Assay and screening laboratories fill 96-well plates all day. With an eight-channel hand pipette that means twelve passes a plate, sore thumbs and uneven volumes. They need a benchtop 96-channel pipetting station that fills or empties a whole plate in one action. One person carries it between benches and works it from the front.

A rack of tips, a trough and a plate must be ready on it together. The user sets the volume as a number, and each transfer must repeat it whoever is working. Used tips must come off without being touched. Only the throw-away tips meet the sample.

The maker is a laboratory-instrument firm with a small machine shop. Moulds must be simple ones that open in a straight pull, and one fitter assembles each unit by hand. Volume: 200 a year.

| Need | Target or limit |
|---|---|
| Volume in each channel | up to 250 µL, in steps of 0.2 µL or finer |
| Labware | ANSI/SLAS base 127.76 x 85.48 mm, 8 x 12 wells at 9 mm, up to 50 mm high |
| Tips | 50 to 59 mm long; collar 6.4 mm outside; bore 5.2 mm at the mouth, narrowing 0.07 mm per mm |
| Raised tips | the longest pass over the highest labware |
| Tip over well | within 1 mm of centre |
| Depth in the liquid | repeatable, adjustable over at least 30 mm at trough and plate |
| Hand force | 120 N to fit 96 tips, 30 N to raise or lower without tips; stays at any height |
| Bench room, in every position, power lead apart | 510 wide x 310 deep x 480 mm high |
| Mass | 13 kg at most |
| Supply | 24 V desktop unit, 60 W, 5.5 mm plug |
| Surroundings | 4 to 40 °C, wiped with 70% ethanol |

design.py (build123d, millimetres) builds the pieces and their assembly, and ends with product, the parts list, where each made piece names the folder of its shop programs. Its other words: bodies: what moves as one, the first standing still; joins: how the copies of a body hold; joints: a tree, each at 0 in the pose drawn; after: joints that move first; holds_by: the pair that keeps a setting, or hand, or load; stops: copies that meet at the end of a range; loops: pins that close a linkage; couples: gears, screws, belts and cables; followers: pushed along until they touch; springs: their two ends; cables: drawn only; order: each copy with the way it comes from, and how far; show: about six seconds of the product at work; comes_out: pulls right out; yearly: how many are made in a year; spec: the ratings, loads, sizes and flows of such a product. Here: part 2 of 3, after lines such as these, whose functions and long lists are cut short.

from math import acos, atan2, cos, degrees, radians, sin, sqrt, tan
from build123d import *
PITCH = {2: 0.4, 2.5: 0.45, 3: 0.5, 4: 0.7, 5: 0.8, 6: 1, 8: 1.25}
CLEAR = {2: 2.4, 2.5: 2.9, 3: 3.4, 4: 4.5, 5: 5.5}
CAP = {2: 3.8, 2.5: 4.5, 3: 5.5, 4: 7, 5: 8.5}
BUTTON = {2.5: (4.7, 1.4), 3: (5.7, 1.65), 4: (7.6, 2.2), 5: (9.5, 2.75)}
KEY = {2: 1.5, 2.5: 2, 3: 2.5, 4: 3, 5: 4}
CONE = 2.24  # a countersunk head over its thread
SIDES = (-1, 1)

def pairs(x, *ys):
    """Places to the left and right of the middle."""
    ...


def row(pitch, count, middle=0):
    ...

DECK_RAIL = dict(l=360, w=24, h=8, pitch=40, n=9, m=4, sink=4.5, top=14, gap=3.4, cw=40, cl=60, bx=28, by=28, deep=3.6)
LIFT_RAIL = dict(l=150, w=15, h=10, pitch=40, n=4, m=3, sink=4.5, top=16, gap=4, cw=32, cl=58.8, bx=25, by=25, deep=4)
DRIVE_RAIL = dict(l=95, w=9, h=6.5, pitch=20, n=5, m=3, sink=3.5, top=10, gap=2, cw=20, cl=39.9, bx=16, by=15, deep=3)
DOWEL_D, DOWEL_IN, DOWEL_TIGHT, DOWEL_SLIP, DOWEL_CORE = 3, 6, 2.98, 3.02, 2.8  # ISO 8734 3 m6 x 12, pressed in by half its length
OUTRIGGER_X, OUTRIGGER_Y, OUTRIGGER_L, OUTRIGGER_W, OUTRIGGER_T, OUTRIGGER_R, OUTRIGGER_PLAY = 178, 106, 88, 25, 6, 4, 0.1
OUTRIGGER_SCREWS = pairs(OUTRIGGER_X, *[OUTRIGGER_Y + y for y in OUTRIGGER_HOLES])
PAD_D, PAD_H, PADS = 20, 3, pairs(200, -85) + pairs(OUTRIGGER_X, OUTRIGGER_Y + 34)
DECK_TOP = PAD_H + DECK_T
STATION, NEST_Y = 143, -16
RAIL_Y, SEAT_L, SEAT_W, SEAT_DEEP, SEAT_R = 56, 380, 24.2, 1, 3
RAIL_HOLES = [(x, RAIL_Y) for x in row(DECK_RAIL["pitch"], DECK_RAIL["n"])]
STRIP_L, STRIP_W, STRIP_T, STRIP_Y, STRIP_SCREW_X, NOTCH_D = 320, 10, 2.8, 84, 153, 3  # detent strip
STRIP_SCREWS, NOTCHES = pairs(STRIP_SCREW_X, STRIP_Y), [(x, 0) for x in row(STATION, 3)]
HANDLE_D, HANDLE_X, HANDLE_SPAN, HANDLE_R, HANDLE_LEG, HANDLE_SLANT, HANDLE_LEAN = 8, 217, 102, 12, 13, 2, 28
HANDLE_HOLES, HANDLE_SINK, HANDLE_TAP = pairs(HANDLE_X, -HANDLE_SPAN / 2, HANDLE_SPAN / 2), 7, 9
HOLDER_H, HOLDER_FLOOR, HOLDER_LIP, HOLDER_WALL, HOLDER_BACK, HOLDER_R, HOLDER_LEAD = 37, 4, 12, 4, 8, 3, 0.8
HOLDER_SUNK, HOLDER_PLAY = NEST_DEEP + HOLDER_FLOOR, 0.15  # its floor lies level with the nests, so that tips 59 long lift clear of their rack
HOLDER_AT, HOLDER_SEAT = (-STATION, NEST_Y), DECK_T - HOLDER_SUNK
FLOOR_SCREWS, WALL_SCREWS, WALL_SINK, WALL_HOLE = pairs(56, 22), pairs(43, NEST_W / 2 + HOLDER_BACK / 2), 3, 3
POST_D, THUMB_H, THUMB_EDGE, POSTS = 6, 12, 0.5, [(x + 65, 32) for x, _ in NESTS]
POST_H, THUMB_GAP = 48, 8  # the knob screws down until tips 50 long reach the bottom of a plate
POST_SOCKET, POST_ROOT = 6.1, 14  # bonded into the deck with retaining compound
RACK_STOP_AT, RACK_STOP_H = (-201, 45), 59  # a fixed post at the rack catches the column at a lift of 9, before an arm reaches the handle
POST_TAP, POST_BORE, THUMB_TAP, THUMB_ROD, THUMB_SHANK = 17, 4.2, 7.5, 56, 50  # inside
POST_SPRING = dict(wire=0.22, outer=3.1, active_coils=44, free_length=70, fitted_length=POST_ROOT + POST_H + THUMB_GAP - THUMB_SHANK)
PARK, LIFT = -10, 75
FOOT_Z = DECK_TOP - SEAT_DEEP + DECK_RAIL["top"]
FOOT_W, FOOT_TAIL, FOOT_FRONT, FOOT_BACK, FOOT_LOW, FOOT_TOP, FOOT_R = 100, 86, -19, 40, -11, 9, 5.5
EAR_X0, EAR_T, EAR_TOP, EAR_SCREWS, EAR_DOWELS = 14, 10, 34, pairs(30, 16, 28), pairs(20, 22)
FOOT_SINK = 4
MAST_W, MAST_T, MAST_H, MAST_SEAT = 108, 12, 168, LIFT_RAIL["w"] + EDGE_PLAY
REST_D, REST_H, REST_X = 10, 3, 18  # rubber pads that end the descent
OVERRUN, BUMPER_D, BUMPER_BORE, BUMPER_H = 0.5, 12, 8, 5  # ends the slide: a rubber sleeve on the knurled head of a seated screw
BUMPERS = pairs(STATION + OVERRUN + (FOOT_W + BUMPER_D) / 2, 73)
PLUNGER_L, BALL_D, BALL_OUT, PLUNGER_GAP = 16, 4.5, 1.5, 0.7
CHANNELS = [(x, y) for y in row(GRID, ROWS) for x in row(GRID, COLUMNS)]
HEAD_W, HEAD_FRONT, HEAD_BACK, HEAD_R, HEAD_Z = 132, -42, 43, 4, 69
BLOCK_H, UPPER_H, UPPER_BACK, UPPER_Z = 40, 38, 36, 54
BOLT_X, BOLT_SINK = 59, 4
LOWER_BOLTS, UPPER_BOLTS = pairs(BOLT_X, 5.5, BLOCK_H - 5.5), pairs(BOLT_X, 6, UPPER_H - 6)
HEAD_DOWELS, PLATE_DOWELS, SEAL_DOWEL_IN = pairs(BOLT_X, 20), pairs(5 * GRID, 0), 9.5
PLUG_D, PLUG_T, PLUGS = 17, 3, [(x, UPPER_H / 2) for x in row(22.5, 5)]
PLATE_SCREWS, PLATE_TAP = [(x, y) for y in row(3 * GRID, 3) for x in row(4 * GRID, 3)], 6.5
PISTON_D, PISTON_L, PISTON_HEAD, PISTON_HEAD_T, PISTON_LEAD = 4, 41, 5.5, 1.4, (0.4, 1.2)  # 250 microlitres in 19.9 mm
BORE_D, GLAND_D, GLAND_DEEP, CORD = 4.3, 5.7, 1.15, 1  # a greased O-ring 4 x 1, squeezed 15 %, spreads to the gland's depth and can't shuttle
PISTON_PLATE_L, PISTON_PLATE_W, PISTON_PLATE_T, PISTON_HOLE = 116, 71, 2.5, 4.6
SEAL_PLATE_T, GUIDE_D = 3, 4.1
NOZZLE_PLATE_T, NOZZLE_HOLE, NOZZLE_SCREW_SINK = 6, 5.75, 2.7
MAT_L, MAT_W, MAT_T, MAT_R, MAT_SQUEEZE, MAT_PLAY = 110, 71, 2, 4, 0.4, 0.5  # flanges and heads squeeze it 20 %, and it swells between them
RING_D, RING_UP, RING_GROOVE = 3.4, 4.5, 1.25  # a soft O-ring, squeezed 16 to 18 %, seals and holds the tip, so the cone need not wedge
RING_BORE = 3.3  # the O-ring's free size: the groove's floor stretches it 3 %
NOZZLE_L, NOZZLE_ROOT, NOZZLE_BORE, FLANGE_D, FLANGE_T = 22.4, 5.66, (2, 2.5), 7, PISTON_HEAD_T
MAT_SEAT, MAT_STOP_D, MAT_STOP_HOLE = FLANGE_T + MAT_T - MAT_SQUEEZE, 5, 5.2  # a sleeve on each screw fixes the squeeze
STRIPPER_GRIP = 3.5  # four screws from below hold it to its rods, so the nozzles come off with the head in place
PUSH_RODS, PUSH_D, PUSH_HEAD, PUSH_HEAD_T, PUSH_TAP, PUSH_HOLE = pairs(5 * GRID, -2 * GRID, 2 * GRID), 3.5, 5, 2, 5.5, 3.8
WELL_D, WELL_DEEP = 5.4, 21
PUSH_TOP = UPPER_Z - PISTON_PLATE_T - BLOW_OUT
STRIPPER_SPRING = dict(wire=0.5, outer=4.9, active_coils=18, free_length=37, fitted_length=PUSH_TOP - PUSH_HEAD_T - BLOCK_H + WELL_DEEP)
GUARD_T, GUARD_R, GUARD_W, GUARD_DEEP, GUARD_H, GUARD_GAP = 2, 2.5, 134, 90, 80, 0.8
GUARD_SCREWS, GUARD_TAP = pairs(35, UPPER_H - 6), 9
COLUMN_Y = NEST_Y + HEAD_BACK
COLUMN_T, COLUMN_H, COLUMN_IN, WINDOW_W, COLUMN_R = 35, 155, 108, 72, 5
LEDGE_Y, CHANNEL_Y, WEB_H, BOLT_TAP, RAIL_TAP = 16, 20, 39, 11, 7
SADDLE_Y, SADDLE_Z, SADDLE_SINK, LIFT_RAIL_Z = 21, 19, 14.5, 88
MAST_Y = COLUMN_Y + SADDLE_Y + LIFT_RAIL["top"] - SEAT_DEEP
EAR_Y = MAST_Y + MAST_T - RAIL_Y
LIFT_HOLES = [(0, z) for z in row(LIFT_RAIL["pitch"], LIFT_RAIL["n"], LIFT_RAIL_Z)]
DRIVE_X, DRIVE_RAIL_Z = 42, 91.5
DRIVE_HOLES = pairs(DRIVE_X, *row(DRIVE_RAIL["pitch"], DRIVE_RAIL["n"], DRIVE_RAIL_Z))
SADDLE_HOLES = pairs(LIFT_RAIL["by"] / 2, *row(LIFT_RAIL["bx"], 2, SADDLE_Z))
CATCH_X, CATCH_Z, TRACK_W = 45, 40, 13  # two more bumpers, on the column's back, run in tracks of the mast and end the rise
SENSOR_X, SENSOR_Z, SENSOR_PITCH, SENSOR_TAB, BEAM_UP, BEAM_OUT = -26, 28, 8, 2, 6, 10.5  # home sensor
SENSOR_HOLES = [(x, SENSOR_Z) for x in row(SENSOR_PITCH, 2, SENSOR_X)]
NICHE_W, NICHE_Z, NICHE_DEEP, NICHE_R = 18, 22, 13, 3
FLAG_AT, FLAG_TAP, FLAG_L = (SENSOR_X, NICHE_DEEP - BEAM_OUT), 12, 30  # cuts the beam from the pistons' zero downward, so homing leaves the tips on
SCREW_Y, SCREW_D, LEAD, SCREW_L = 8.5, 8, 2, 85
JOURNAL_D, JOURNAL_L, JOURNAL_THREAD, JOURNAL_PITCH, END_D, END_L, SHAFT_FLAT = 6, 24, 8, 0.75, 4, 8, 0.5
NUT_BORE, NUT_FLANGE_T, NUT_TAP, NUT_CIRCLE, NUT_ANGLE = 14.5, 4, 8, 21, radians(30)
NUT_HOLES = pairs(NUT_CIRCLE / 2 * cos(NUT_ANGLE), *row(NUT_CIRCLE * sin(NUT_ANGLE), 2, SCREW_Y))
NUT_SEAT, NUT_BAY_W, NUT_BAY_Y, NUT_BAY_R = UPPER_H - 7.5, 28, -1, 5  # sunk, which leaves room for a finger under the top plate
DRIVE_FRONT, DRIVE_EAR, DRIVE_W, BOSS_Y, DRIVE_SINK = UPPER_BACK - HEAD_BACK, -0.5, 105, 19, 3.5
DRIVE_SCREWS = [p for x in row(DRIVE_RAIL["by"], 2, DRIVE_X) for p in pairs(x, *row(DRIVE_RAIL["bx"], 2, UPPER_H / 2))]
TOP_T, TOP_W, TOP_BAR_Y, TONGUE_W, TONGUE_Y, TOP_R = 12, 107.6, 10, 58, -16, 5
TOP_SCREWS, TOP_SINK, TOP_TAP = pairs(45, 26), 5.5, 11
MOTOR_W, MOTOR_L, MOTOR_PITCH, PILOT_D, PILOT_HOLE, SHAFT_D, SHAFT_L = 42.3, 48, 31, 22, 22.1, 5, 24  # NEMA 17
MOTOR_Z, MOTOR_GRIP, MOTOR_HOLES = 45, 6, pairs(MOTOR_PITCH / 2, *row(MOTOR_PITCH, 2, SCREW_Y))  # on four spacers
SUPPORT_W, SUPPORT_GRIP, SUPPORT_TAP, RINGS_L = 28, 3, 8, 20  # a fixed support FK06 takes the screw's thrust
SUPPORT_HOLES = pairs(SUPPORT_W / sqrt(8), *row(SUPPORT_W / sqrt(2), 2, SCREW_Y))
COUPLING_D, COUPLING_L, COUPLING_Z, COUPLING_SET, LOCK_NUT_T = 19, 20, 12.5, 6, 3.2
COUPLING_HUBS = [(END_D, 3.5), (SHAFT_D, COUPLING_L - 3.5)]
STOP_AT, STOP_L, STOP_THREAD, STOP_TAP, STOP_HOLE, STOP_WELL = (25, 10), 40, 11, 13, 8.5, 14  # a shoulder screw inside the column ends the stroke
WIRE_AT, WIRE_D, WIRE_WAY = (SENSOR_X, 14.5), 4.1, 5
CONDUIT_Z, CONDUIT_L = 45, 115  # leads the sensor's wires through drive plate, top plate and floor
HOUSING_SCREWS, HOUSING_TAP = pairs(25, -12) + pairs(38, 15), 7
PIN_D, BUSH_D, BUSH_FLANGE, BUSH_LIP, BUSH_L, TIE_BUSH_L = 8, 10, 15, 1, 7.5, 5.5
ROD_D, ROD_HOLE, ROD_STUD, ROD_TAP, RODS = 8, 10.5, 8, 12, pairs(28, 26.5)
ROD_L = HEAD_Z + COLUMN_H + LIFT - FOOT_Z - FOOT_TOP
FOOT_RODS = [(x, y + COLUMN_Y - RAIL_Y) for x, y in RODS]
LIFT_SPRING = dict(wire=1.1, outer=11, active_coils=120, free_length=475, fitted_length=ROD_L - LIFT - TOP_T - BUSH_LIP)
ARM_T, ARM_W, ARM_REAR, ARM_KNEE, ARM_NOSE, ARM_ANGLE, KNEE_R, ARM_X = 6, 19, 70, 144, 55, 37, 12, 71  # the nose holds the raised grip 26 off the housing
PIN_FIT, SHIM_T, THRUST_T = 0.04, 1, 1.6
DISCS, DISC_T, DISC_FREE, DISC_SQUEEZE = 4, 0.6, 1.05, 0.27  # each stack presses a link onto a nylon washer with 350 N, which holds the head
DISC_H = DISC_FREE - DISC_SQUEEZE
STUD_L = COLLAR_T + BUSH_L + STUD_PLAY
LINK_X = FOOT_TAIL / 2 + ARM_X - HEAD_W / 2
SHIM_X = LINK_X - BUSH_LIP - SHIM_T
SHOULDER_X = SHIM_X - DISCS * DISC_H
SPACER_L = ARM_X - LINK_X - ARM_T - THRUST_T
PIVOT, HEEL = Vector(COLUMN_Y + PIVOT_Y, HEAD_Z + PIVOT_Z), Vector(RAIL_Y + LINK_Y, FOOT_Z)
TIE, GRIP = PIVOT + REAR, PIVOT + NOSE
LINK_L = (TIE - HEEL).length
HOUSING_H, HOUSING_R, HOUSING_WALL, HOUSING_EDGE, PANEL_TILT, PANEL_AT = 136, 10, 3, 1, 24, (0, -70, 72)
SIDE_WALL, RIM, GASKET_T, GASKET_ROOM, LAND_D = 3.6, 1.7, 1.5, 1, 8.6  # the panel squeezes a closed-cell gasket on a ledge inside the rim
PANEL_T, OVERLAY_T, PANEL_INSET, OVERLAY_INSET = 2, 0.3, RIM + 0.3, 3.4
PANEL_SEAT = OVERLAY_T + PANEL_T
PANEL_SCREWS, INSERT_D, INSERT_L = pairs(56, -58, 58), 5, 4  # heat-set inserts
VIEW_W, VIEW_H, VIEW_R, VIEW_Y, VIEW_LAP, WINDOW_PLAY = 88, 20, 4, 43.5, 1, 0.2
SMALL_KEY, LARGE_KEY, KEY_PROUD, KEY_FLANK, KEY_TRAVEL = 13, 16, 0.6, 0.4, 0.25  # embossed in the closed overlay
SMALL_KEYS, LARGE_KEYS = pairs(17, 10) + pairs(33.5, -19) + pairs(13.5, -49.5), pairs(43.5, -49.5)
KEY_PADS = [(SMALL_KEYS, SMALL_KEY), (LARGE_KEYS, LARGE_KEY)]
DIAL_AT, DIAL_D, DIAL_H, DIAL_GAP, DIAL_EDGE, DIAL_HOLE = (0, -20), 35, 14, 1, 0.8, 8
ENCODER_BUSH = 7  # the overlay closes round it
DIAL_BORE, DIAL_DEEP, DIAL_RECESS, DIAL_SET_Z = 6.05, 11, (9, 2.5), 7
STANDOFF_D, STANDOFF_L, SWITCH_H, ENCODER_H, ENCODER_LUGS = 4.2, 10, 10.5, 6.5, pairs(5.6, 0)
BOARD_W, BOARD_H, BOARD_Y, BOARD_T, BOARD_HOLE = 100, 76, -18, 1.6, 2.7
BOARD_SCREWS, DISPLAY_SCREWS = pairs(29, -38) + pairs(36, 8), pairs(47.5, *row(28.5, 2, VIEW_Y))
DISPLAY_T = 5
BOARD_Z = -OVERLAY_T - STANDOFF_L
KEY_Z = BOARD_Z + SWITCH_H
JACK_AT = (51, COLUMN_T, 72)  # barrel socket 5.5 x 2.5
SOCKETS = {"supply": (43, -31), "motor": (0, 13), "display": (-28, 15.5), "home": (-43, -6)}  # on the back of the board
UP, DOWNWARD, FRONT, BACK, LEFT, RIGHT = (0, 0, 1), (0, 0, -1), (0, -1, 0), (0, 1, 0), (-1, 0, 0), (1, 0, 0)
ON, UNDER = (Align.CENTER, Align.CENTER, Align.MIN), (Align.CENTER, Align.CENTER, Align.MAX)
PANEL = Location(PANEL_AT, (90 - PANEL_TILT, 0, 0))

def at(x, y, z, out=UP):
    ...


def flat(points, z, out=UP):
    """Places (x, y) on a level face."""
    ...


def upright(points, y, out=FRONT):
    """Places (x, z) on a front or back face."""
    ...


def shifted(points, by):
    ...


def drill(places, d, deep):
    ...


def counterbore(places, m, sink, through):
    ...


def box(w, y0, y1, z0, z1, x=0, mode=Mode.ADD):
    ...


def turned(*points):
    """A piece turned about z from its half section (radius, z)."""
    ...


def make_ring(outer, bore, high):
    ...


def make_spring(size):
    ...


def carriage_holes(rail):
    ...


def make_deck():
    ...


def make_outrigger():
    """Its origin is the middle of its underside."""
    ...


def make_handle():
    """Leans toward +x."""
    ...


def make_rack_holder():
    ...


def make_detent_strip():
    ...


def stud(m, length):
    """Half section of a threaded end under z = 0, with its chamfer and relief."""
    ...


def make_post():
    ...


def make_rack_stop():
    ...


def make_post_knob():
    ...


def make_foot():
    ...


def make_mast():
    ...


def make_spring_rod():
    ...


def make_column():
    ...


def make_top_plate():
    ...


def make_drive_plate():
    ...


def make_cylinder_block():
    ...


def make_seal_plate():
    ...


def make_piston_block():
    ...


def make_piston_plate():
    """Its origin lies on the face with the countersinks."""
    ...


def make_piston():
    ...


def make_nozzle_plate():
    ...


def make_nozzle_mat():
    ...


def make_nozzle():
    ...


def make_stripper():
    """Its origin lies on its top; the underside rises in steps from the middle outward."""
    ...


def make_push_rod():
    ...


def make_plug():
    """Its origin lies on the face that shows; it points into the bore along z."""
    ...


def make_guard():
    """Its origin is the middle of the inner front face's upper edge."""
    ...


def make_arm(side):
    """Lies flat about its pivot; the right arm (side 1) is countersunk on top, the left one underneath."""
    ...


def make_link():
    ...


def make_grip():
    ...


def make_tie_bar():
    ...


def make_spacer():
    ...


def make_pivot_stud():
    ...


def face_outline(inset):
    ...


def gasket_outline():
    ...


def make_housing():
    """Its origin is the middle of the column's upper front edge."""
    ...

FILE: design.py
def sheet_outline(inset, lap, *holes):
    with BuildSketch() as outline:
        add(face_outline(inset))
        with Locations((0, VIEW_Y)):
            RectangleRounded(VIEW_W + 2 * lap, VIEW_H + 2 * lap, VIEW_R + lap, mode=Mode.SUBTRACT)
        for places, d in (*holes, (PANEL_SCREWS, CLEAR[4])):
            with Locations(*places):
                Circle(d / 2, mode=Mode.SUBTRACT)
    return outline.sketch


def panel_outline():
    return sheet_outline(PANEL_INSET, VIEW_LAP + WINDOW_PLAY, *KEY_PADS, ([DIAL_AT], DIAL_HOLE))


def overlay_outline():
    return sheet_outline(OVERLAY_INSET, 0, ([DIAL_AT], ENCODER_BUSH))


def make_panel():
    with BuildPart() as panel:
        extrude(panel_outline(), PANEL_T)
        drill(flat(BOARD_SCREWS + DISPLAY_SCREWS, PANEL_T), STANDOFF_D, PANEL_T)
    return panel.part


def emboss(z, mode):
    """The keys on the film's back (z = 0) or on its face."""
    for places, d in KEY_PADS:
        r = (d + z - OVERLAY_T) / 2
        with Locations(*flat(places, z)):
            Cone(r, r - KEY_FLANK, KEY_PROUD, align=ON, mode=mode)


def make_overlay():
    with BuildPart() as overlay:
        extrude(overlay_outline(), OVERLAY_T)
        emboss(OVERLAY_T, Mode.ADD)
        emboss(0, Mode.SUBTRACT)
    return overlay.part


def make_panel_gasket():
    with BuildPart() as gasket:
        extrude(gasket_outline(), GASKET_T)
    return gasket.part


def make_window():
    with BuildPart() as window:
        with BuildSketch():
            RectangleRounded(VIEW_W + 2 * VIEW_LAP, VIEW_H + 2 * VIEW_LAP, VIEW_R + VIEW_LAP)
        extrude(amount=PANEL_T)
    return window.part


def make_dial():
    with BuildPart() as dial:
        Cylinder(DIAL_D / 2, DIAL_H, align=ON)
        chamfer(dial.edges().group_by(Axis.Z)[-1], DIAL_EDGE)
        drill([at(0, 0, 0, DOWNWARD)], DIAL_BORE, DIAL_DEEP)
        drill([at(0, 0, 0, DOWNWARD)], *DIAL_RECESS)
        drill([at(0, -DIAL_D / 2, DIAL_SET_Z, FRONT)], 3, DIAL_D / 2)
    return dial.part


def make_board():
    with BuildPart() as board:
        box(BOARD_W, BOARD_Y - BOARD_H / 2, BOARD_Y + BOARD_H / 2, 0, BOARD_T)
        drill(flat(BOARD_SCREWS, BOARD_T), BOARD_HOLE, BOARD_T)
        drill(flat(shifted(ENCODER_LUGS, DIAL_AT), BOARD_T), BOARD_HOLE, BOARD_T)
    return board.part


# ---------------------------------------------------------------- bought parts
# Their outsides and mounting faces; knurls, wipers, solder tags, the coupling's slits and the flats on the socket are left off

def make_screw(kind, m, length):
    r = m / 2
    with BuildPart() as screw:
        Cylinder(r, length, align=UNDER)
        if kind == "ISO4762":
            top, key = m, KEY[m]
            Cylinder(CAP[m] / 2, top, align=ON)
            chamfer(screw.edges().group_by(Axis.Z)[-1], m / 10)
        elif kind == "ISO7380":
            (d, top), key = BUTTON[m], 0.62 * m
            with BuildSketch(Plane.XZ):
                with BuildLine():
                    Polyline((0.2 * d, top), (0, top), (0, 0), (d / 2, 0), (d / 2, 0.15 * top))
                    RadiusArc((0.2 * d, top), (d / 2, 0.15 * top), 0.55 * d)
                make_face()
            revolve(axis=Axis.Z)
        else:
            top, key = 0, m / 2
            if kind == "ISO10642":
                Cone(r, CONE * r, (CONE - 1) * r, align=UNDER)
        with BuildSketch(Plane.XY.offset(top)):
            RegularPolygon(key / 2, 6, major_radius=False)
        extrude(amount=-0.45 * m, mode=Mode.SUBTRACT)
    return screw.part


def rail_bar(size, length, play):
    w, h = size["w"] / 2 + play, size["h"]
    with BuildPart() as bar:
        with BuildSketch(Plane.YZ):
            Polygon((0, 0), (w, 0), (w, 0.45 * h), (w - 0.8, 0.58 * h), (w - 0.8, 0.68 * h), (w, 0.8 * h), (w, h + play), (0, h + play), align=None)
            mirror(about=Plane.YZ)
        extrude(amount=length / 2, both=True)
    return bar.part


def make_rail(size):
    with BuildPart() as rail:
        add(rail_bar(size, size["l"], 0))
        holes = [at(x, 0, size["h"]) for x in row(size["pitch"], size["n"])]
        drill(holes, CLEAR[size["m"]], size["h"])
        drill(holes, 2 * size["m"], size["sink"])
    return rail.part


def make_carriage(size):
    with BuildPart() as carriage:
        box(0.75 * size["cl"], -size["cw"] / 2, size["cw"] / 2, size["gap"], size["top"])
        box(size["cl"], 0.4 - size["cw"] / 2, size["cw"] / 2 - 0.4, size["gap"], size["top"] - 0.5)
        add(rail_bar(size, size["cl"], 0.1), mode=Mode.SUBTRACT)
        drill(flat(carriage_holes(size), size["top"]), 3, size["deep"])
    return carriage.part


def make_pad(d, high):
    return turned((0, -high), (0.42 * d, -high), (d / 2, 0), (0, 0))


def make_dowel():
    r = DOWEL_D / 2
    with BuildPart() as pin:
        add(turned((0, 0), (r - 0.5 * tan(radians(15)), 0), (r, 0.5), (r, 2 * DOWEL_IN), (0, 2 * DOWEL_IN)))
        fillet(pin.edges().filter_by(GeomType.CIRCLE).sort_by(Axis.Z)[-1], 0.08 * DOWEL_TIGHT)
    return pin.part


def make_nut(flats, m, high):
    with BuildPart() as nut:
        with BuildSketch():
            RegularPolygon(flats / 2, 6, major_radius=False)
            Circle(m / 2, mode=Mode.SUBTRACT)
        extrude(amount=high)
    return nut.part


def make_stroke_stop():
    """Its origin lies on the shoulder's end."""
    top = STOP_L + 5.5
    with BuildPart() as screw:
        add(turned(*stud(6, STOP_THREAD), (4, 0), (4, STOP_L), (6.5, STOP_L), (6.5, top), (0, top)))
        with BuildSketch(Plane.XY.offset(top)):
            RegularPolygon(2, 6, major_radius=False)
        extrude(amount=-3.3, mode=Mode.SUBTRACT)
    return screw.part


def make_insert():
    return turned((2, 0), (2, -INSERT_L), (INSERT_D / 2, -INSERT_L), (INSERT_D / 2, 0))


def make_plunger():
    with BuildPart() as body:
        Cylinder(4, PLUNGER_L, align=ON)
        drill([at(0, 0, 0, DOWNWARD)], BALL_D + 0.1, 0.6 * PLUNGER_L)
        box(8, -0.6, 0.6, PLUNGER_L - 1.5, PLUNGER_L, mode=Mode.SUBTRACT)
    return body.part


def make_bush(length):
    with BuildPart() as bush:
        with Locations((0, 0, BUSH_LIP - length)):
            Cylinder(BUSH_D / 2, length, align=ON)
        chamfer(bush.edges().filter_by(GeomType.CIRCLE).sort_by(Axis.Z)[0], 0.8, 0.8 * tan(radians(30)), reference=bush.faces().filter_by(GeomType.CYLINDER)[0])
        Cylinder(BUSH_FLANGE / 2, BUSH_LIP, align=ON)
        drill([at(0, 0, BUSH_LIP)], PIN_D, length)
        bore, rim = bush.edges().filter_by(GeomType.CIRCLE).group_by(Axis.Z)[-1].sort_by(SortBy.RADIUS)
        chamfer(bore, 0.3)
        fillet(rim, 0.2)
    return bush.part


def make_disc_spring():
    return turned((8, 0), (8, DISC_T), (4.1, DISC_H), (4.1, DISC_H - DISC_T))


def make_motor():
    with BuildPart() as motor:
        Box(MOTOR_W, MOTOR_W, MOTOR_L, align=ON)
        chamfer(motor.edges().filter_by(Axis.Z), 4.5)
        Cylinder(PILOT_D / 2, 2, align=UNDER)
        drill([at(0, 0, -2, DOWNWARD)], SHAFT_D + 0.2, 9)
        drill(flat(shifted(MOTOR_HOLES, (0, -SCREW_Y)), 0, DOWNWARD), 3, 4.5)
    return motor.part


def make_motor_shaft():
    with BuildPart() as shaft:
        add(turned((0, -SHAFT_L), (SHAFT_D / 2, -SHAFT_L), (SHAFT_D / 2, 6.8), (0, 6.8)))
        box(SHAFT_D, -SHAFT_D, SHAFT_FLAT - SHAFT_D / 2, -SHAFT_L, 15 - SHAFT_L, mode=Mode.SUBTRACT)
    return shaft.part


def make_coupling():
    with BuildPart() as coupling:
        add(make_ring(COUPLING_D, END_D, COUPLING_L))
        drill([at(0, 0, COUPLING_L)], SHAFT_D, COUPLING_L - END_L)
        drill([at(0, -COUPLING_D / 2, z, FRONT) for _, z in COUPLING_HUBS], 3, COUPLING_D / 2)
    return coupling.part


def make_screw_support():
    """Its origin lies under the flange."""
    with BuildPart() as housing:
        Cylinder(18, 7, align=ON)
        Box(SUPPORT_W, SUPPORT_W, 7, align=ON, mode=Mode.INTERSECT)
        Cylinder(PILOT_D / 2, 13, align=UNDER)
        drill([at(0, 0, 7)], 9.6, 20)
        counterbore(flat(shifted(SUPPORT_HOLES, (0, -SCREW_Y)), 7), 3, 7 - SUPPORT_GRIP, 7)
    return housing.part


def make_lead_screw():
    """Its origin lies on the shoulder for the bearing."""
    r, top = SCREW_D / 2, JOURNAL_L + END_L
    with BuildPart() as screw:
        add(turned((0, -SCREW_L), (r - 0.4, -SCREW_L), (r, 0.4 - SCREW_L), (r, 0), (JOURNAL_D / 2, 0), (JOURNAL_D / 2, JOURNAL_L), (END_D / 2, JOURNAL_L), (END_D / 2, top), (0, top)))
        box(END_D, -END_D, SHAFT_FLAT - END_D / 2, JOURNAL_L + 1, top, mode=Mode.SUBTRACT)
    return screw.part


def make_lead_nut():
    with BuildPart() as nut:
        add(turned((4.05, -12), (7, -12), (7, 0), (13.5, 0), (13.5, NUT_FLANGE_T), (4.05, NUT_FLANGE_T)))
        Box(28, 18, 24, mode=Mode.INTERSECT)
        drill(flat(shifted(NUT_HOLES, (0, -SCREW_Y)), NUT_FLANGE_T), CLEAR[3], NUT_FLANGE_T)
    return nut.part


def make_home_sensor():
    """Its origin lies on its back, between the holes; the fork points to the front."""
    with BuildPart() as case:
        box(13.4, -SENSOR_TAB, 0, -3, 3)
        box(13.4, -12, 0, BEAM_UP - 3, BEAM_UP + 3)
        box(6, -12, -6, BEAM_UP - 3, BEAM_UP + 3, mode=Mode.SUBTRACT)
        drill(upright(pairs(SENSOR_PITCH / 2, 0), -SENSOR_TAB), 3.2, SENSOR_TAB)
    return case.part


def make_key_switch():
    with BuildPart() as body:
        Box(6, 6, 3.5, align=ON)
        for y in row(4.5, 2):
            box(9, y - 0.35, y + 0.35, 0, 0.3)
        drill([at(0, 0, 3.5)], 3.7, 1.3)
    return body.part


def make_encoder():
    with BuildPart() as body:
        Box(12, 12, ENCODER_H, align=UNDER)
        Cylinder(3.5, 5, align=ON)
        drill([at(0, 0, 5)], 5.1, 8)
    return body.part


def make_encoder_shaft():
    with BuildPart() as shaft:
        add(turned((0, -2.4), (2.5, -2.4), (2.5, 5.55), (3, 5.55), (3, 15), (0, 15)))
        box(6, -3, -1.5, 8, 15, mode=Mode.SUBTRACT)
    return shaft.part


def make_display():
    with BuildPart() as display:
        box(100.5, -16.75, 16.75, -1.6, 0)
        fillet(display.edges().filter_by(Axis.Z), 2)
        box(89, -14.5, 14.5, 0, DISPLAY_T)
        drill(flat(shifted(DISPLAY_SCREWS, (0, -VIEW_Y)), 0), CLEAR[2.5], 1.6)
    return display.part


def make_jack():
    return turned((0, -18.5), (1.1, -18.5), (1.1, -14), (6, -14), (6, 0), (6.9, 0), (6.9, 2), (2.8, 2), (2.8, -8), (0, -8))


def make_power_plug():
    return turned((0, -7.5), (2.75, -7.5), (2.75, 2), (4.75, 2), (4.75, 15), (2.8, 17), (2.2, 24), (0, 24))


def swing(lift):
    """The turn of the lever, in degrees, that raises the column by lift."""
    reach = HEEL - PIVOT - Vector(0, lift)
    corner = acos((ARM_REAR ** 2 + reach.length ** 2 - LINK_L ** 2) / (2 * ARM_REAR * reach.length))
    return round(ARM_ANGLE - degrees(atan2(reach.Y, reach.X) + corner), 2)


# The screws of lever, rails and piston drive, the lock nut, and the spring rods and their screws, are fitted with thread locker
SCREWS = {
    "Outrigger screw": ("ISO10642", 4, 12), "Handle screw": ("ISO4762", 4, 16), "Floor screw": ("ISO10642", 4, 10), "Wall screw": ("ISO4762", 2.5, 40), "Strip screw": ("ISO10642", 3, 10),
    "Deck rail screw": ("ISO4762", 4, 12), "Bumper screw": ("ISO4762", 5, 8), "Foot screw": ("ISO4762", 3, 8), "Mast screw": ("ISO4762", 5, 20),
    "Lift rail screw": ("ISO4762", 3, 12), "Rod screw": ("ISO7380", 5, 10), "Saddle screw": ("ISO4762", 3, 10), "Drive rail screw": ("ISO4762", 3, 8),
    "Sensor screw": ("ISO4762", 3, 8), "Drive screw": ("ISO4762", 3, 12), "Top screw": ("ISO4762", 5, 16), "Support screw": ("ISO4762", 3, 10),
    "Motor screw": ("ISO4762", 3, 55), "Nut screw": ("ISO4762", 3, 10), "Seal plate screw": ("ISO10642", 2.5, 8), "Piston plate screw": ("ISO10642", 2.5, 10),
    "Nozzle plate screw": ("ISO4762", 2.5, 12), "Lower bolt": ("ISO4762", 4, 90), "Upper bolt": ("ISO4762", 4, 80), "Guard screw": ("ISO7380", 4, 10),
    "Pivot screw": ("ISO7380", 5, 25), "Heel screw": ("ISO7380", 5, 25), "Tie screw": ("ISO7380", 5, 16), "Grip screw": ("ISO10642", 5, 16),
    "Housing screw": ("ISO7380", 3, 8), "Panel screw": ("ISO7380", 4, 8), "Board screw": ("ISO7380", 2.5, 6), "Dial screw": ("ISO4026", 3, 10),
    "Home flag": ("ISO4026", 4, FLAG_L), "Coupling screw": ("ISO4026", 3, COUPLING_SET), "Stripper screw": ("ISO4762", 2, 8),
}
FOOT, COLUMN, HEAD = Pos(PARK, RAIL_Y, FOOT_Z), Pos(PARK, COLUMN_Y, HEAD_Z), Pos(PARK, NEST_Y, HEAD_Z)
MAST, HOLDER = Pos(PARK, MAST_Y, FOOT_Z + FOOT_TOP), Pos(*HOLDER_AT, DECK_TOP - HOLDER_SUNK)
UPPER, DRIVE, TOP = HEAD * Pos(0, 0, UPPER_Z), COLUMN * Pos(0, 0, UPPER_Z), COLUMN * Pos(0, 0, COLUMN_H)
FACE, SENSOR, JACK = TOP * PANEL, COLUMN * Pos(SENSOR_X, NICHE_DEEP, SENSOR_Z), TOP * Pos(JACK_AT)
SPINDLE, COUPLING = TOP * Pos(0, SCREW_Y, -TOP_T), TOP * Pos(0, SCREW_Y, COUPLING_Z)
KEYS = SMALL_KEYS + LARGE_KEYS
THUMB_Z = DECK_TOP + POST_H + THUMB_GAP

if __name__ == "__main__":
    def many(frame, places, piece):
        return [frame * place * piece for place in places]

    def screws(name, frame, places):
        return many(frame, places, make_screw(*SCREWS[name]))

    def across(point, x, way=1):
        """Places left and right on an axis of the lever, facing outward (way 1) or inward."""
        return [at(PARK + s * x, point.X, point.Y, (s * way, 0, 0)) for s in SIDES]

    def standing(x, y, z):
        """A rail that runs up and faces the front."""
        return Location(Plane((x, y, z), x_dir=UP, z_dir=FRONT))

    def sideways(x, point, turn=0):
        return Location(Plane.YZ.offset(PARK + x)) * Location((point.X, point.Y, 0), turn)

    here, rail_z, washer = Pos(), DECK_TOP - SEAT_DEEP, make_ring(9, 4.3, GUARD_GAP)
    discs = [at(PARK + s * (SHOULDER_X + k * DISC_H), TIE.X, TIE.Y, (s * way, 0, 0)) for s in SIDES for k in range(1, DISCS, 2) for way in SIDES]
    bumpers = flat(BUMPERS, DECK_TOP) + [COLUMN * p for p in upright(pairs(CATCH_X, CATCH_Z), COLUMN_T, BACK)]
    dowels = [frame * place * Pos(0, 0, -deep) for frame, places, deep in (
        (FOOT, upright(EAR_DOWELS, EAR_Y), DOWEL_IN), (COLUMN, upright(HEAD_DOWELS, 0), DOWEL_IN), (DRIVE, upright(HEAD_DOWELS, DRIVE_FRONT), DOWEL_IN),
        (HEAD, flat(PLATE_DOWELS, BLOCK_H), SEAL_DOWEL_IN), (HEAD, flat(PLATE_DOWELS, MAT_SEAT, DOWNWARD), DOWEL_IN)) for place in places]
    mat = make_nozzle_mat()
    link_turn = degrees(atan2((TIE - HEEL).Y, (TIE - HEEL).X))
    assembly = Compound(children=[
        Pos(0, 0, PAD_H) * make_deck(),  # Deck-1
        *many(here, [Pos(x, y, PAD_H) for x, y in pairs(OUTRIGGER_X, OUTRIGGER_Y)], make_outrigger()),  # Outrigger
        *screws("Outrigger screw", here, flat(OUTRIGGER_SCREWS, PAD_H, DOWNWARD)),  # Outrigger screw
        *many(here, flat(PADS, PAD_H), make_pad(PAD_D, PAD_H)),  # Rubber foot
        *many(here, [Location((s * HANDLE_X, 0, DECK_TOP), 90 - 90 * s) for s in SIDES], make_handle()),  # Handle
        *screws("Handle screw", here, flat(HANDLE_HOLES, PAD_H + HANDLE_SINK, DOWNWARD)),  # Handle screw
        HOLDER * make_rack_holder(),  # Rack holder-1
        *screws("Floor screw", HOLDER, flat(FLOOR_SCREWS, HOLDER_FLOOR)),  # Floor screw
        *screws("Wall screw", HOLDER, flat(WALL_SCREWS, HOLDER_H - WALL_SINK)),  # Wall screw
        Pos(0, STRIP_Y, DECK_TOP - STRIP_T) * make_detent_strip(),  # Detent strip-1
        *screws("Strip screw", here, flat(STRIP_SCREWS, DECK_TOP)),  # Strip screw
        Pos(0, RAIL_Y, rail_z) * make_rail(DECK_RAIL),  # Deck rail-1
        Pos(PARK, RAIL_Y, rail_z) * make_carriage(DECK_RAIL),  # Deck carriage-1
        *screws("Deck rail screw", here, flat(RAIL_HOLES, rail_z + DECK_RAIL["h"] - DECK_RAIL["sink"])),  # Deck rail screw
        *many(here, bumpers, make_ring(BUMPER_D, BUMPER_BORE, BUMPER_H)),  # Bumper
        *screws("Bumper screw", here, bumpers),  # Bumper screw
        Pos(*RACK_STOP_AT, DECK_TOP) * make_rack_stop(),  # Rack stop-1
        *many(here, flat(POSTS, DECK_TOP), make_post()),  # Post
        *many(here, flat(POSTS, DECK_TOP - POST_ROOT), make_spring(POST_SPRING)),  # Post spring
        *many(here, flat(POSTS, THUMB_Z + THUMB_ROD - THUMB_SHANK), Cylinder(2, THUMB_ROD, align=UNDER)),  # Post screw
        *many(here, flat(POSTS, THUMB_Z), make_post_knob()),  # Post knob
        *many(here, dowels, make_dowel()),  # Dowel
        FOOT * make_foot(),  # Foot-1
        *screws("Foot screw", FOOT, flat(carriage_holes(DECK_RAIL), FOOT_TOP - FOOT_SINK)),  # Foot screw
        Pos(PARK, STRIP_Y, DECK_TOP + PLUNGER_GAP) * make_plunger(),  # Detent plunger-1
        Pos(PARK, STRIP_Y, DECK_TOP + BALL_D / 2) * Sphere(BALL_D / 2),  # Detent ball-1
        MAST * make_mast(),  # Mast-1
        *screws("Mast screw", FOOT, upright(EAR_SCREWS, EAR_Y + EAR_T, BACK)),  # Mast screw
        *many(MAST, flat(pairs(REST_X, MAST_T / 2), MAST_H, DOWNWARD), make_pad(REST_D, REST_H)),  # Rest pad
        MAST * standing(0, SEAT_DEEP, LIFT_RAIL_Z) * make_rail(LIFT_RAIL),  # Lift rail-1
        standing(PARK, MAST_Y + SEAT_DEEP, HEAD_Z + SADDLE_Z) * make_carriage(LIFT_RAIL),  # Lift carriage-1
        *screws("Lift rail screw", MAST, upright(LIFT_HOLES, SEAT_DEEP + LIFT_RAIL["sink"] - LIFT_RAIL["h"])),  # Lift rail screw
        *many(FOOT, flat(FOOT_RODS, FOOT_TOP), make_spring_rod()),  # Spring rod
        *many(FOOT, flat(FOOT_RODS, FOOT_TOP), make_spring(LIFT_SPRING)),  # Lift spring
        *many(TOP, flat(RODS, -TOP_T, DOWNWARD), make_bush(BUSH_L)),  # Rod bush
        *screws("Rod screw", FOOT, flat(FOOT_RODS, FOOT_TOP + ROD_L)),  # Rod screw
        COLUMN * make_column(),  # Column-1
        *screws("Saddle screw", COLUMN, upright(SADDLE_HOLES, SADDLE_SINK)),  # Saddle screw
        *many(COLUMN, [standing(s * DRIVE_X, LEDGE_Y, DRIVE_RAIL_Z) for s in SIDES], make_rail(DRIVE_RAIL)),  # Drive rail
        *many(DRIVE, [standing(s * DRIVE_X, LEDGE_Y, UPPER_H / 2) for s in SIDES], make_carriage(DRIVE_RAIL)),  # Drive carriage
        *screws("Drive rail screw", COLUMN, upright(DRIVE_HOLES, LEDGE_Y - DRIVE_RAIL["h"] + DRIVE_RAIL["sink"])),  # Drive rail screw
        SENSOR * make_home_sensor(),  # Home sensor-1
        *screws("Sensor screw", COLUMN, upright(SENSOR_HOLES, NICHE_DEEP - SENSOR_TAB)),  # Sensor screw
        DRIVE * make_drive_plate(),  # Drive plate-1
        *screws("Home flag", COLUMN, flat([FLAG_AT], SENSOR_Z + BEAM_UP + FLAG_L)),  # Home flag
        *screws("Drive screw", DRIVE, upright(DRIVE_SCREWS, DRIVE_FRONT + DRIVE_SINK)),  # Drive screw
        TOP * Pos(0, 0, -TOP_T) * make_top_plate(),  # Top plate-1
        *screws("Top screw", TOP, flat(TOP_SCREWS, -TOP_SINK)),  # Top screw
        DRIVE * at(*STOP_AT, 0, DOWNWARD) * make_stroke_stop(),  # Stroke stop-1
        COLUMN * at(*WIRE_AT, CONDUIT_Z) * make_ring(4, 2.5, CONDUIT_L),  # Conduit-1
        TOP * Pos(0, SCREW_Y, 0) * make_screw_support(),  # Support bearing-1
        SPINDLE * make_ring(9.5, JOURNAL_D, RINGS_L),  # Support inner ring-1
        *screws("Support screw", TOP, flat(SUPPORT_HOLES, SUPPORT_GRIP)),  # Support screw
        SPINDLE * make_lead_screw(),  # Lead screw-1
        SPINDLE * Pos(0, 0, RINGS_L) * make_nut(10, JOURNAL_D, LOCK_NUT_T),  # Lock nut-1
        COUPLING * make_coupling(),  # Coupling-1
        *screws("Coupling screw", COUPLING, [at(0, SHAFT_FLAT - d / 2 - COUPLING_SET, z, FRONT) for d, z in COUPLING_HUBS]),  # Coupling screw
        *many(TOP, flat(MOTOR_HOLES, 0), make_ring(6, 3.2, MOTOR_Z)),  # Motor spacer
        TOP * Pos(0, SCREW_Y, MOTOR_Z) * make_motor(),  # Motor-1
        TOP * Pos(0, SCREW_Y, MOTOR_Z) * make_motor_shaft(),  # Motor shaft-1
        *screws("Motor screw", TOP, flat(MOTOR_HOLES, -MOTOR_GRIP, DOWNWARD)),  # Motor screw
        DRIVE * Pos(0, SCREW_Y, NUT_SEAT) * make_lead_nut(),  # Lead nut-1
        *screws("Nut screw", DRIVE, flat(NUT_HOLES, NUT_SEAT + NUT_FLANGE_T)),  # Nut screw
        HEAD * make_cylinder_block(),  # Cylinder block-1
        *many(HEAD, flat(CHANNELS, BLOCK_H - GLAND_DEEP + CORD / 2), Torus((PISTON_D + CORD) / 2, CORD / 2)),  # Piston seal
        HEAD * Pos(0, 0, BLOCK_H) * make_seal_plate(),  # Seal plate-1
        *screws("Seal plate screw", HEAD, flat(PLATE_SCREWS, BLOCK_H + SEAL_PLATE_T)),  # Seal plate screw

        HEAD * Pos(0, 0, MAT_SEAT - MAT_T) * mat,  # Nozzle mat-1
        *many(HEAD, flat(PLATE_SCREWS, 0) + flat(PLATE_SCREWS, UPPER_Z), make_ring(MAT_STOP_D, 2.7, MAT_SEAT)),  # Mat stop
        *many(HEAD, flat(CHANNELS, FLANGE_T), make_nozzle()),  # Nozzle
        *many(HEAD, flat(CHANNELS, FLANGE_T - NOZZLE_L + RING_UP), Torus((RING_BORE + CORD) / 2, CORD / 2)),  # Tip seal
        HEAD * Pos(0, 0, -NOZZLE_PLATE_T) * make_nozzle_plate(),  # Nozzle plate-1
        *screws("Nozzle plate screw", HEAD, flat(PLATE_SCREWS, NOZZLE_SCREW_SINK - NOZZLE_PLATE_T, DOWNWARD)),  # Nozzle plate screw
        HEAD * Pos(0, 0, -NOZZLE_PLATE_T) * make_stripper(),  # Stripper-1
        *many(HEAD, flat(PUSH_RODS, BLOCK_H - WELL_DEEP), make_spring(STRIPPER_SPRING)),  # Stripper spring
        *many(HEAD, flat(PUSH_RODS, PUSH_TOP), make_push_rod()),  # Push rod
        *screws("Stripper screw", HEAD, flat(PUSH_RODS, -NOZZLE_PLATE_T - STRIPPER_GRIP, DOWNWARD)),  # Stripper screw
        UPPER * make_piston_block(),  # Piston block-1
        *many(UPPER, flat(CHANNELS, 0), make_piston()),  # Piston
        UPPER * Pos(0, 0, MAT_SEAT - MAT_T) * mat,  # Piston pad-1
        UPPER * Pos(0, 0, -PISTON_PLATE_T) * make_piston_plate(),  # Piston plate-1
        *screws("Piston plate screw", UPPER, flat(PLATE_SCREWS, -PISTON_PLATE_T, DOWNWARD)),  # Piston plate screw
        *many(UPPER, upright(PLUGS, HEAD_FRONT, BACK), make_plug()),  # Bore plug
        *screws("Lower bolt", HEAD, upright(LOWER_BOLTS, HEAD_FRONT + BOLT_SINK)),  # Lower bolt
        *screws("Upper bolt", UPPER, upright(UPPER_BOLTS, HEAD_FRONT + BOLT_SINK)),  # Upper bolt
        *many(UPPER, upright(GUARD_SCREWS, HEAD_FRONT), washer),  # Guard washer
        UPPER * Pos(0, HEAD_FRONT - GUARD_GAP, UPPER_H) * make_guard(),  # Guard-1
        *screws("Guard screw", UPPER, upright(GUARD_SCREWS, HEAD_FRONT - GUARD_GAP - GUARD_T)),  # Guard screw
        *many(here, across(PIVOT, HEAD_W / 2) + across(HEEL, FOOT_TAIL / 2), make_pivot_stud()),  # Pivot stud
        *many(here, across(PIVOT, ARM_X, -1) + across(HEEL, LINK_X, -1), make_bush(BUSH_L)),  # Bush
        *many(here, across(TIE, LINK_X, -1), make_bush(TIE_BUSH_L)),  # Tie bush
        *screws("Pivot screw", here, across(PIVOT, HEAD_W / 2 + STUD_L)),  # Pivot screw
        *screws("Heel screw", here, across(HEEL, FOOT_TAIL / 2 + STUD_L)),  # Heel screw
        *many(here, [sideways(s * (LINK_X + ARM_T / 2), (TIE + HEEL) / 2, link_turn) for s in SIDES], make_link()),  # Link
        sideways(0, TIE) * make_tie_bar(),  # Tie bar-1
        *many(here, discs, make_disc_spring()),  # Disc spring
        *many(here, across(TIE, SHIM_X), make_ring(14, PIN_D, SHIM_T)),  # Shim
        *many(here, across(TIE, LINK_X + ARM_T), make_ring(16, 8.4, THRUST_T)),  # Friction washer
        *many(here, across(TIE, ARM_X - SPACER_L), make_spacer()),  # Spacer
        sideways(-ARM_X - ARM_T / 2, PIVOT) * make_arm(-1),  # Left arm-1
        sideways(ARM_X + ARM_T / 2, PIVOT) * make_arm(1),  # Right arm-1
        sideways(0, GRIP) * make_grip(),  # Grip-1
        *screws("Tie screw", here, across(TIE, ARM_X + ARM_T)),  # Tie screw
        *screws("Grip screw", here, across(GRIP, ARM_X + ARM_T)),  # Grip screw
        TOP * make_housing(),  # Housing-1
        *screws("Housing screw", TOP, flat(HOUSING_SCREWS, HOUSING_WALL)),  # Housing screw
        *many(FACE, flat(PANEL_SCREWS, -PANEL_SEAT), make_insert()),  # Insert
        JACK * at(0, 0, 0, BACK) * make_jack(),  # Power socket-1
        JACK * at(0, -HOUSING_WALL, 0, FRONT) * make_nut(14, 12, 4.3),  # Socket nut-1
        JACK * at(0, 0, 0, BACK) * make_power_plug(),  # Power plug-1
        FACE * Pos(0, 0, -PANEL_SEAT - GASKET_ROOM) * make_panel_gasket(),  # Panel gasket-1
        FACE * Pos(0, 0, -PANEL_SEAT) * make_panel(),  # Panel-1
        FACE * Pos(0, 0, -OVERLAY_T) * make_overlay(),  # Overlay-1
        FACE * Pos(0, VIEW_Y, -PANEL_SEAT) * make_window(),  # Window-1
        *many(FACE, flat(BOARD_SCREWS + DISPLAY_SCREWS, -OVERLAY_T, DOWNWARD), make_ring(STANDOFF_D, 2.5, STANDOFF_L)),  # Standoff
        *screws("Panel screw", FACE, flat(PANEL_SCREWS, 0)),  # Panel screw
        FACE * Pos(0, VIEW_Y, BOARD_Z) * make_display(),  # Display-1
        FACE * Pos(0, VIEW_Y, BOARD_Z + DISPLAY_T) * Box(88, 27.8, 1, align=ON),  # Display screen-1
        FACE * Pos(0, 0, BOARD_Z - BOARD_T) * make_board(),  # Board-1
        *screws("Board screw", FACE, flat(BOARD_SCREWS + DISPLAY_SCREWS, BOARD_Z - BOARD_T, DOWNWARD)),  # Board screw
        *many(FACE, flat(KEYS, BOARD_Z), make_key_switch()),  # Key switch
        *many(FACE, flat(KEYS, KEY_Z), Cylinder(1.75, SWITCH_H - 2.7, align=UNDER)),  # Switch button
        FACE * Pos(*DIAL_AT, BOARD_Z + ENCODER_H) * make_encoder(),  # Encoder-1
        FACE * Pos(*DIAL_AT, BOARD_Z + ENCODER_H) * make_encoder_shaft(),  # Encoder shaft-1
        FACE * Pos(*DIAL_AT, DIAL_GAP) * make_dial(),  # Dial-1
        *screws("Dial screw", FACE * Pos(*DIAL_AT, DIAL_GAP), [at(0, -11.5, DIAL_SET_Z, FRONT)]),  # Dial screw
    ])


def copies(name, first, last=None):
    """Name-1 to Name-first, or Name-first to Name-last."""
    return [f"{name}-{k}" for k in (range(first, last + 1) if last else range(1, first + 1))]


def made(name, material, finish, **more):
    return {name: {"folder": name.lower().replace(" ", "_"), "material": material, "finish": finish, **more}}


def unit(name, bought, material, finish, grams, **more):
    return {name: {"bought": bought, "material": material, "finish": finish, "grams": grams, **more}}


def thread(male, m, start, end, pitch=None):
    return {"male": male, "d": m, "pitch": pitch or PITCH[m], "from": list(start), "to": list(end)}


def guide(name, bought, size, rail_grams, carriage_grams):
    holes = [thread(False, 3, (x, y, size["top"]), (x, y, size["top"] - size["deep"])) for x, y in carriage_holes(size)]
    finish = "ground steel" if size is DECK_RAIL else "blackened steel"
    return unit(f"{name} rail", bought, "stainless steel 440C", finish, rail_grams) | unit(f"{name} carriage", bought, "stainless steel 440C", "ground steel", carriage_grams, threads=holes)


def spot(frame, *point):
    return [round(v, 3) for v in (frame * Pos(*point)).position]


def on_axis(point):
    return [PARK, round(point.X, 3), round(point.Y, 3)]


def lead(socket, d, *way):
    """Wires that run along way to a socket on the board."""
    return {"d": d, "finish": "black plastic", "through": [["column", *point] for point in (*way, [spot(FACE, *SOCKETS[socket], BOARD_Z - BOARD_T), OUT])]}


def act(name, grip, place, by, curve, start=0, to=None, **what):
    move = {} if to is None else {"from": start, "to": to}
    return {"act": name, **what, **move, "grip": grip, "at": place, "hold": "Deck-1", "by": by, "curve": curve, "source": "worked"}


def press(key):
    k, curve = KEY_NAMES.index(key), [[0, 0.7], [0.15, 4], [0.2, 3.2], [KEY_TRAVEL, 4.5]]
    return act(f"key press: {key}", f"Switch button-{k + 1}", spot(FACE, *KEYS[k], KEY_Z), ["dome of the bought switch", "embossed film over it"], curve, joint=key, to=KEY_TRAVEL)


def put(names, way=None, travel=30, **more):
    return {"put": names if isinstance(names, list) else [names], **({"from": list(way), "travel": travel} if way else {}), **more}


def group(name, way, travel, *steps):
    return [{"group": name, "steps": list(steps)}, put("@" + name, way, travel)]


ALU, SHEET, STEEL, POM, HOUSING = "aluminium 6061-T6", "aluminium 5052-H32", "stainless steel 303", "acetal (POM)", "PC-ABS"
STRONG, HARD = "stainless steel 17-4PH", "stainless steel 420"
BLUE, BLACK, SATIN = "#14458f anodised aluminium", "#18181a anodised aluminium", "anodised aluminium"
MOTOR, SUPPORT = "stepper motor NEMA 17 x 48, D shaft 5 x 24, 2 A, 0.55 N m", "fixed screw support FK06, flange 36, pilot 22"
BALL_SCREW = f"ball screw and nut 8 x 2, preloaded, thread {SCREW_L} long, 1.3 kN"
PLUNGER, TACT = "ball plunger M8 x 16, ball 4.5, 15 to 30 N", "tactile switch 6 x 6 x 10.5, surface mount, 2.6 N, 12 V 0.05 A"
ENCODER = "rotary encoder 11 mm, 20 detents, 20 pulses, shaft 15, 10 N mm"
LONG_BUSH = "flanged plain bush 8 x 10 x 7.5, flange 15, plastic", "filled pa6 with solid lubricant", "dark grey plastic", 0.45
DISPLAY = "OLED display module 256 x 64, 100.5 x 33.5, I2C, 5 V 0.3 W"
OUT = [0, -cos(radians(PANEL_TILT)), sin(radians(PANEL_TILT))]
IN, SLOPE = [-v for v in OUT], [0, -OUT[2], OUT[1]]
KEY_NAMES = ["aspirate", "dispense", "enter", "eject", "cancel", "menu", "on", "off"]
RAISED, ON_POST, ON_TIPS = swing(LIFT), swing(THUMB_Z + THUMB_H - HEAD_Z), swing(15)
N, FIXINGS, TIP_ON = len(CHANNELS), len(PLATE_SCREWS), 5
PAD_STOPS = copies("Mat stop", FIXINGS + 1, 2 * FIXINGS)
# A stack's discs work in series: the last one passes its whole force to the shim, and both sides of the link rub under it
LEVER_LOAD = [*copies("Lift spring", 2),
              *[part for k in (1, 2) for part in (f"Disc spring-{k * DISCS}", [f"Shim-{k}", f"Tie bush-{k}"], [f"Friction washer-{k}", f"Link-{k}"])]]
TIP_LOAD = [*[[f"Tip seal-{k}", f"Nozzle-{k}"] for k in range(1, N + 1)], f"{N} tips"]

product = {
    "name": "Benchtop 96-channel pipetting station",
    "yearly": 200,
    "pieces": {
        **made("Deck", ALU, BLUE),
        **made("Outrigger", ALU, BLUE),
        **made("Handle", "aluminium 6063-T6", SATIN),
        **made("Rack holder", POM, "white plastic"),
        **made("Detent strip", HARD, "blackened steel"),
        **made("Post", STRONG, "stainless steel", threads=[thread(False, 4, (0, 0, POST_H), (0, 0, POST_H - POST_TAP))]),
        **made("Post knob", STEEL, "stainless steel"),
        **made("Rack stop", STRONG, "stainless steel"),
        **made("Post spring", "stainless steel 304", "stainless steel"),
        **made("Foot", ALU, SATIN, threads=[thread(False, 6, (x, y, FOOT_TOP), (x, y, 0)) for x, y in FOOT_RODS]),
        **made("Mast", ALU, "#8a8a86 anodised aluminium"),
        **made("Spring rod", STEEL, "stainless steel", threads=[thread(True, 6, (0, 0, -ROD_STUD), (0, 0, 0))]),
        **made("Lift spring", "stainless steel 304", "stainless steel"),
        **made("Column", ALU, SATIN), **made("Top plate", ALU, SATIN), **made("Drive plate", ALU, SATIN),
        **made("Cylinder block", ALU, BLUE), **made("Piston block", ALU, BLUE),
        **made("Seal plate", POM, "white plastic"), **made("Piston plate", SHEET, SATIN), **made("Nozzle plate", ALU, SATIN),
        **made("Piston", "stainless steel 304", "ground steel"),
        **made("Nozzle", "PVDF", "black plastic"),
        **made("Nozzle mat", "silicone", "red rubber"), **made("Piston pad", "silicone", "red rubber", folder="nozzle_mat"),
        **made("Stripper", ALU, BLACK), **made("Push rod", "stainless steel 304", "stainless steel"),
        **made("Stripper spring", "stainless steel 304", "stainless steel"),
        **made("Bore plug", POM, "#3a3a3c plastic"),
        **made("Guard", "PET", "clear"),
        **made("Left arm", ALU, SATIN), **made("Right arm", ALU, SATIN), **made("Link", ALU, SATIN),
        **made("Grip", ALU, BLACK), **made("Tie bar", STEEL, "stainless steel"), **made("Spacer", ALU, SATIN),
        **made("Pivot stud", STEEL, "stainless steel"),
        **made("Housing", HOUSING, "#c9c9c9 plastic"),
        **made("Panel", SHEET, "aluminium"), **made("Overlay", "PET", "#3f55d0 plastic", flexible=True), **made("Window", "PET", "#141414 clear"),
        **made("Panel gasket", "foam", "grey foam"),
        **made("Dial", ALU, BLACK),
        **made("Board", "FR4", "green"),
        **{name: {"bought": f"{kind} M{m}x{length}", "finish": "stainless steel"} for name, (kind, m, length) in SCREWS.items()},
        "Rubber foot": {"bought": f"FOOT {PAD_D}x{PAD_H}"}, "Rest pad": {"bought": f"FOOT {REST_D}x{REST_H}"},
        "Piston seal": {"bought": f"ORING {PISTON_D}x{CORD}", "material": "rubber FKM"},
        "Tip seal": {"bought": f"ORING {RING_BORE}x{CORD}", "material": "rubber EPDM, 50 Shore A"},
        "Post screw": {"bought": f"ROD M4x{THUMB_ROD}", "finish": "stainless steel"}, "Lock nut": {"bought": f"ISO4035 M{JOURNAL_D}x{JOURNAL_PITCH}"},
        "Guard washer": {"bought": "NYLON M4"}, "Friction washer": {"bought": "NYLON M8"},
        "Insert": {"bought": f"INSERT M4x{INSERT_L}"}, "Standoff": {"bought": f"STANDOFF M2.5x{STANDOFF_L}"},
        **guide("Deck", "profile rail and carriage miniature 12 wide, long, 360 long, 5.1 kN", DECK_RAIL, 535, 103),
        **guide("Lift", "profile rail and carriage miniature 15, long, 150 long, 6.37 kN", LIFT_RAIL, 159, 92),
        **guide("Drive", "profile rail and carriage miniature 9, long, 95 long, 2.55 kN", DRIVE_RAIL, 36, 26),
        **unit("Bumper", "rubber sleeve 8 x 12 x 5", "rubber EPDM", "black rubber", 0.4),
        **unit("Detent plunger", PLUNGER, "mild steel", "blackened steel", 4.8, threads=[thread(True, 8, (0, 0, 0), (0, 0, PLUNGER_L))]),
        **unit("Detent ball", PLUNGER, "hardened steel", "hardened steel", 0.4),
        **unit("Dowel", "hardened dowel pin 3 m6 x 12, steel, ISO 8734", "hardened steel, 60 HRC", "ground steel", 0.67),
        **unit("Bush", *LONG_BUSH), **unit("Rod bush", *LONG_BUSH),
        **unit("Tie bush", "flanged plain bush 8 x 10 x 5.5, flange 15, plastic", "filled pa6 with solid lubricant", "dark grey plastic", 0.37),
        **unit("Disc spring", "disc spring DIN 2093 B, 16 x 8.2 x 0.6, 410 N", "spring steel 51CrV4", "phosphated, dark grey", 0.7, flexible=True),
        **unit("Shim", "shim ring 8 x 14 x 1, steel, DIN 988", "steel strip, cold rolled", "steel", 0.8),
        **unit("Stroke stop", "shoulder screw 8 x 40, M6, ISO 7379, 12.9", "alloy steel 12.9", "blackened steel", 23, threads=[thread(True, 6, (0, 0, -2), (0, 0, -STOP_THREAD))]),
        **unit("Conduit", f"nylon tube 4 x 2.5, {CONDUIT_L} long", "pa12", "black plastic", 0.9),
        **unit("Motor spacer", f"aluminium round spacer M3 x {MOTOR_Z}, plain, outside 6", "aluminium", "plain aluminium", 2.5),
        **unit("Mat stop", "aluminium round spacer M2.5 x 3, plain, outside 5", "aluminium", "plain aluminium", 0.11),
        **unit("Motor", MOTOR, "laminated steel", "black paint", 350, threads=[thread(False, 3, (x, y - SCREW_Y, 0), (x, y - SCREW_Y, 4.5)) for x, y in MOTOR_HOLES]),
        **unit("Motor shaft", MOTOR, "stainless steel 303", "ground steel", 4.1),
        **unit("Coupling", "beam coupling 19 x 20, bores 4 and 5, 0.8 N m", "aluminium", "aluminium", 13,
               threads=[thread(False, 3, (0, -COUPLING_D / 2, z), (0, -d / 2, z)) for d, z in COUPLING_HUBS]),
        **unit("Support bearing", SUPPORT, "steel C45", "blackened steel", 58), **unit("Support inner ring", SUPPORT, "bearing steel", "ground steel", 7),
        **unit("Lead screw", BALL_SCREW, "bearing steel", "bright steel", 37, threads=[
            thread(True, SCREW_D, (0, 0, 0), (0, 0, -SCREW_L), LEAD), thread(True, JOURNAL_D, (0, 0, JOURNAL_L - JOURNAL_THREAD), (0, 0, JOURNAL_L), JOURNAL_PITCH)]),
        **unit("Lead nut", BALL_SCREW, "bearing steel", "grey steel", 19, threads=[thread(False, SCREW_D, (0, 0, -12), (0, 0, NUT_FLANGE_T), LEAD)]),
        **unit("Home sensor", "slotted photo sensor 13.4 x 12 x 12, slot 6, NPN, 5 V 15 mA", "pbt", "black plastic", 2),
        **unit("Key switch", TACT, "pa6", "black plastic", 0.25), **unit("Switch button", TACT, "pom", "grey plastic", 0.03),
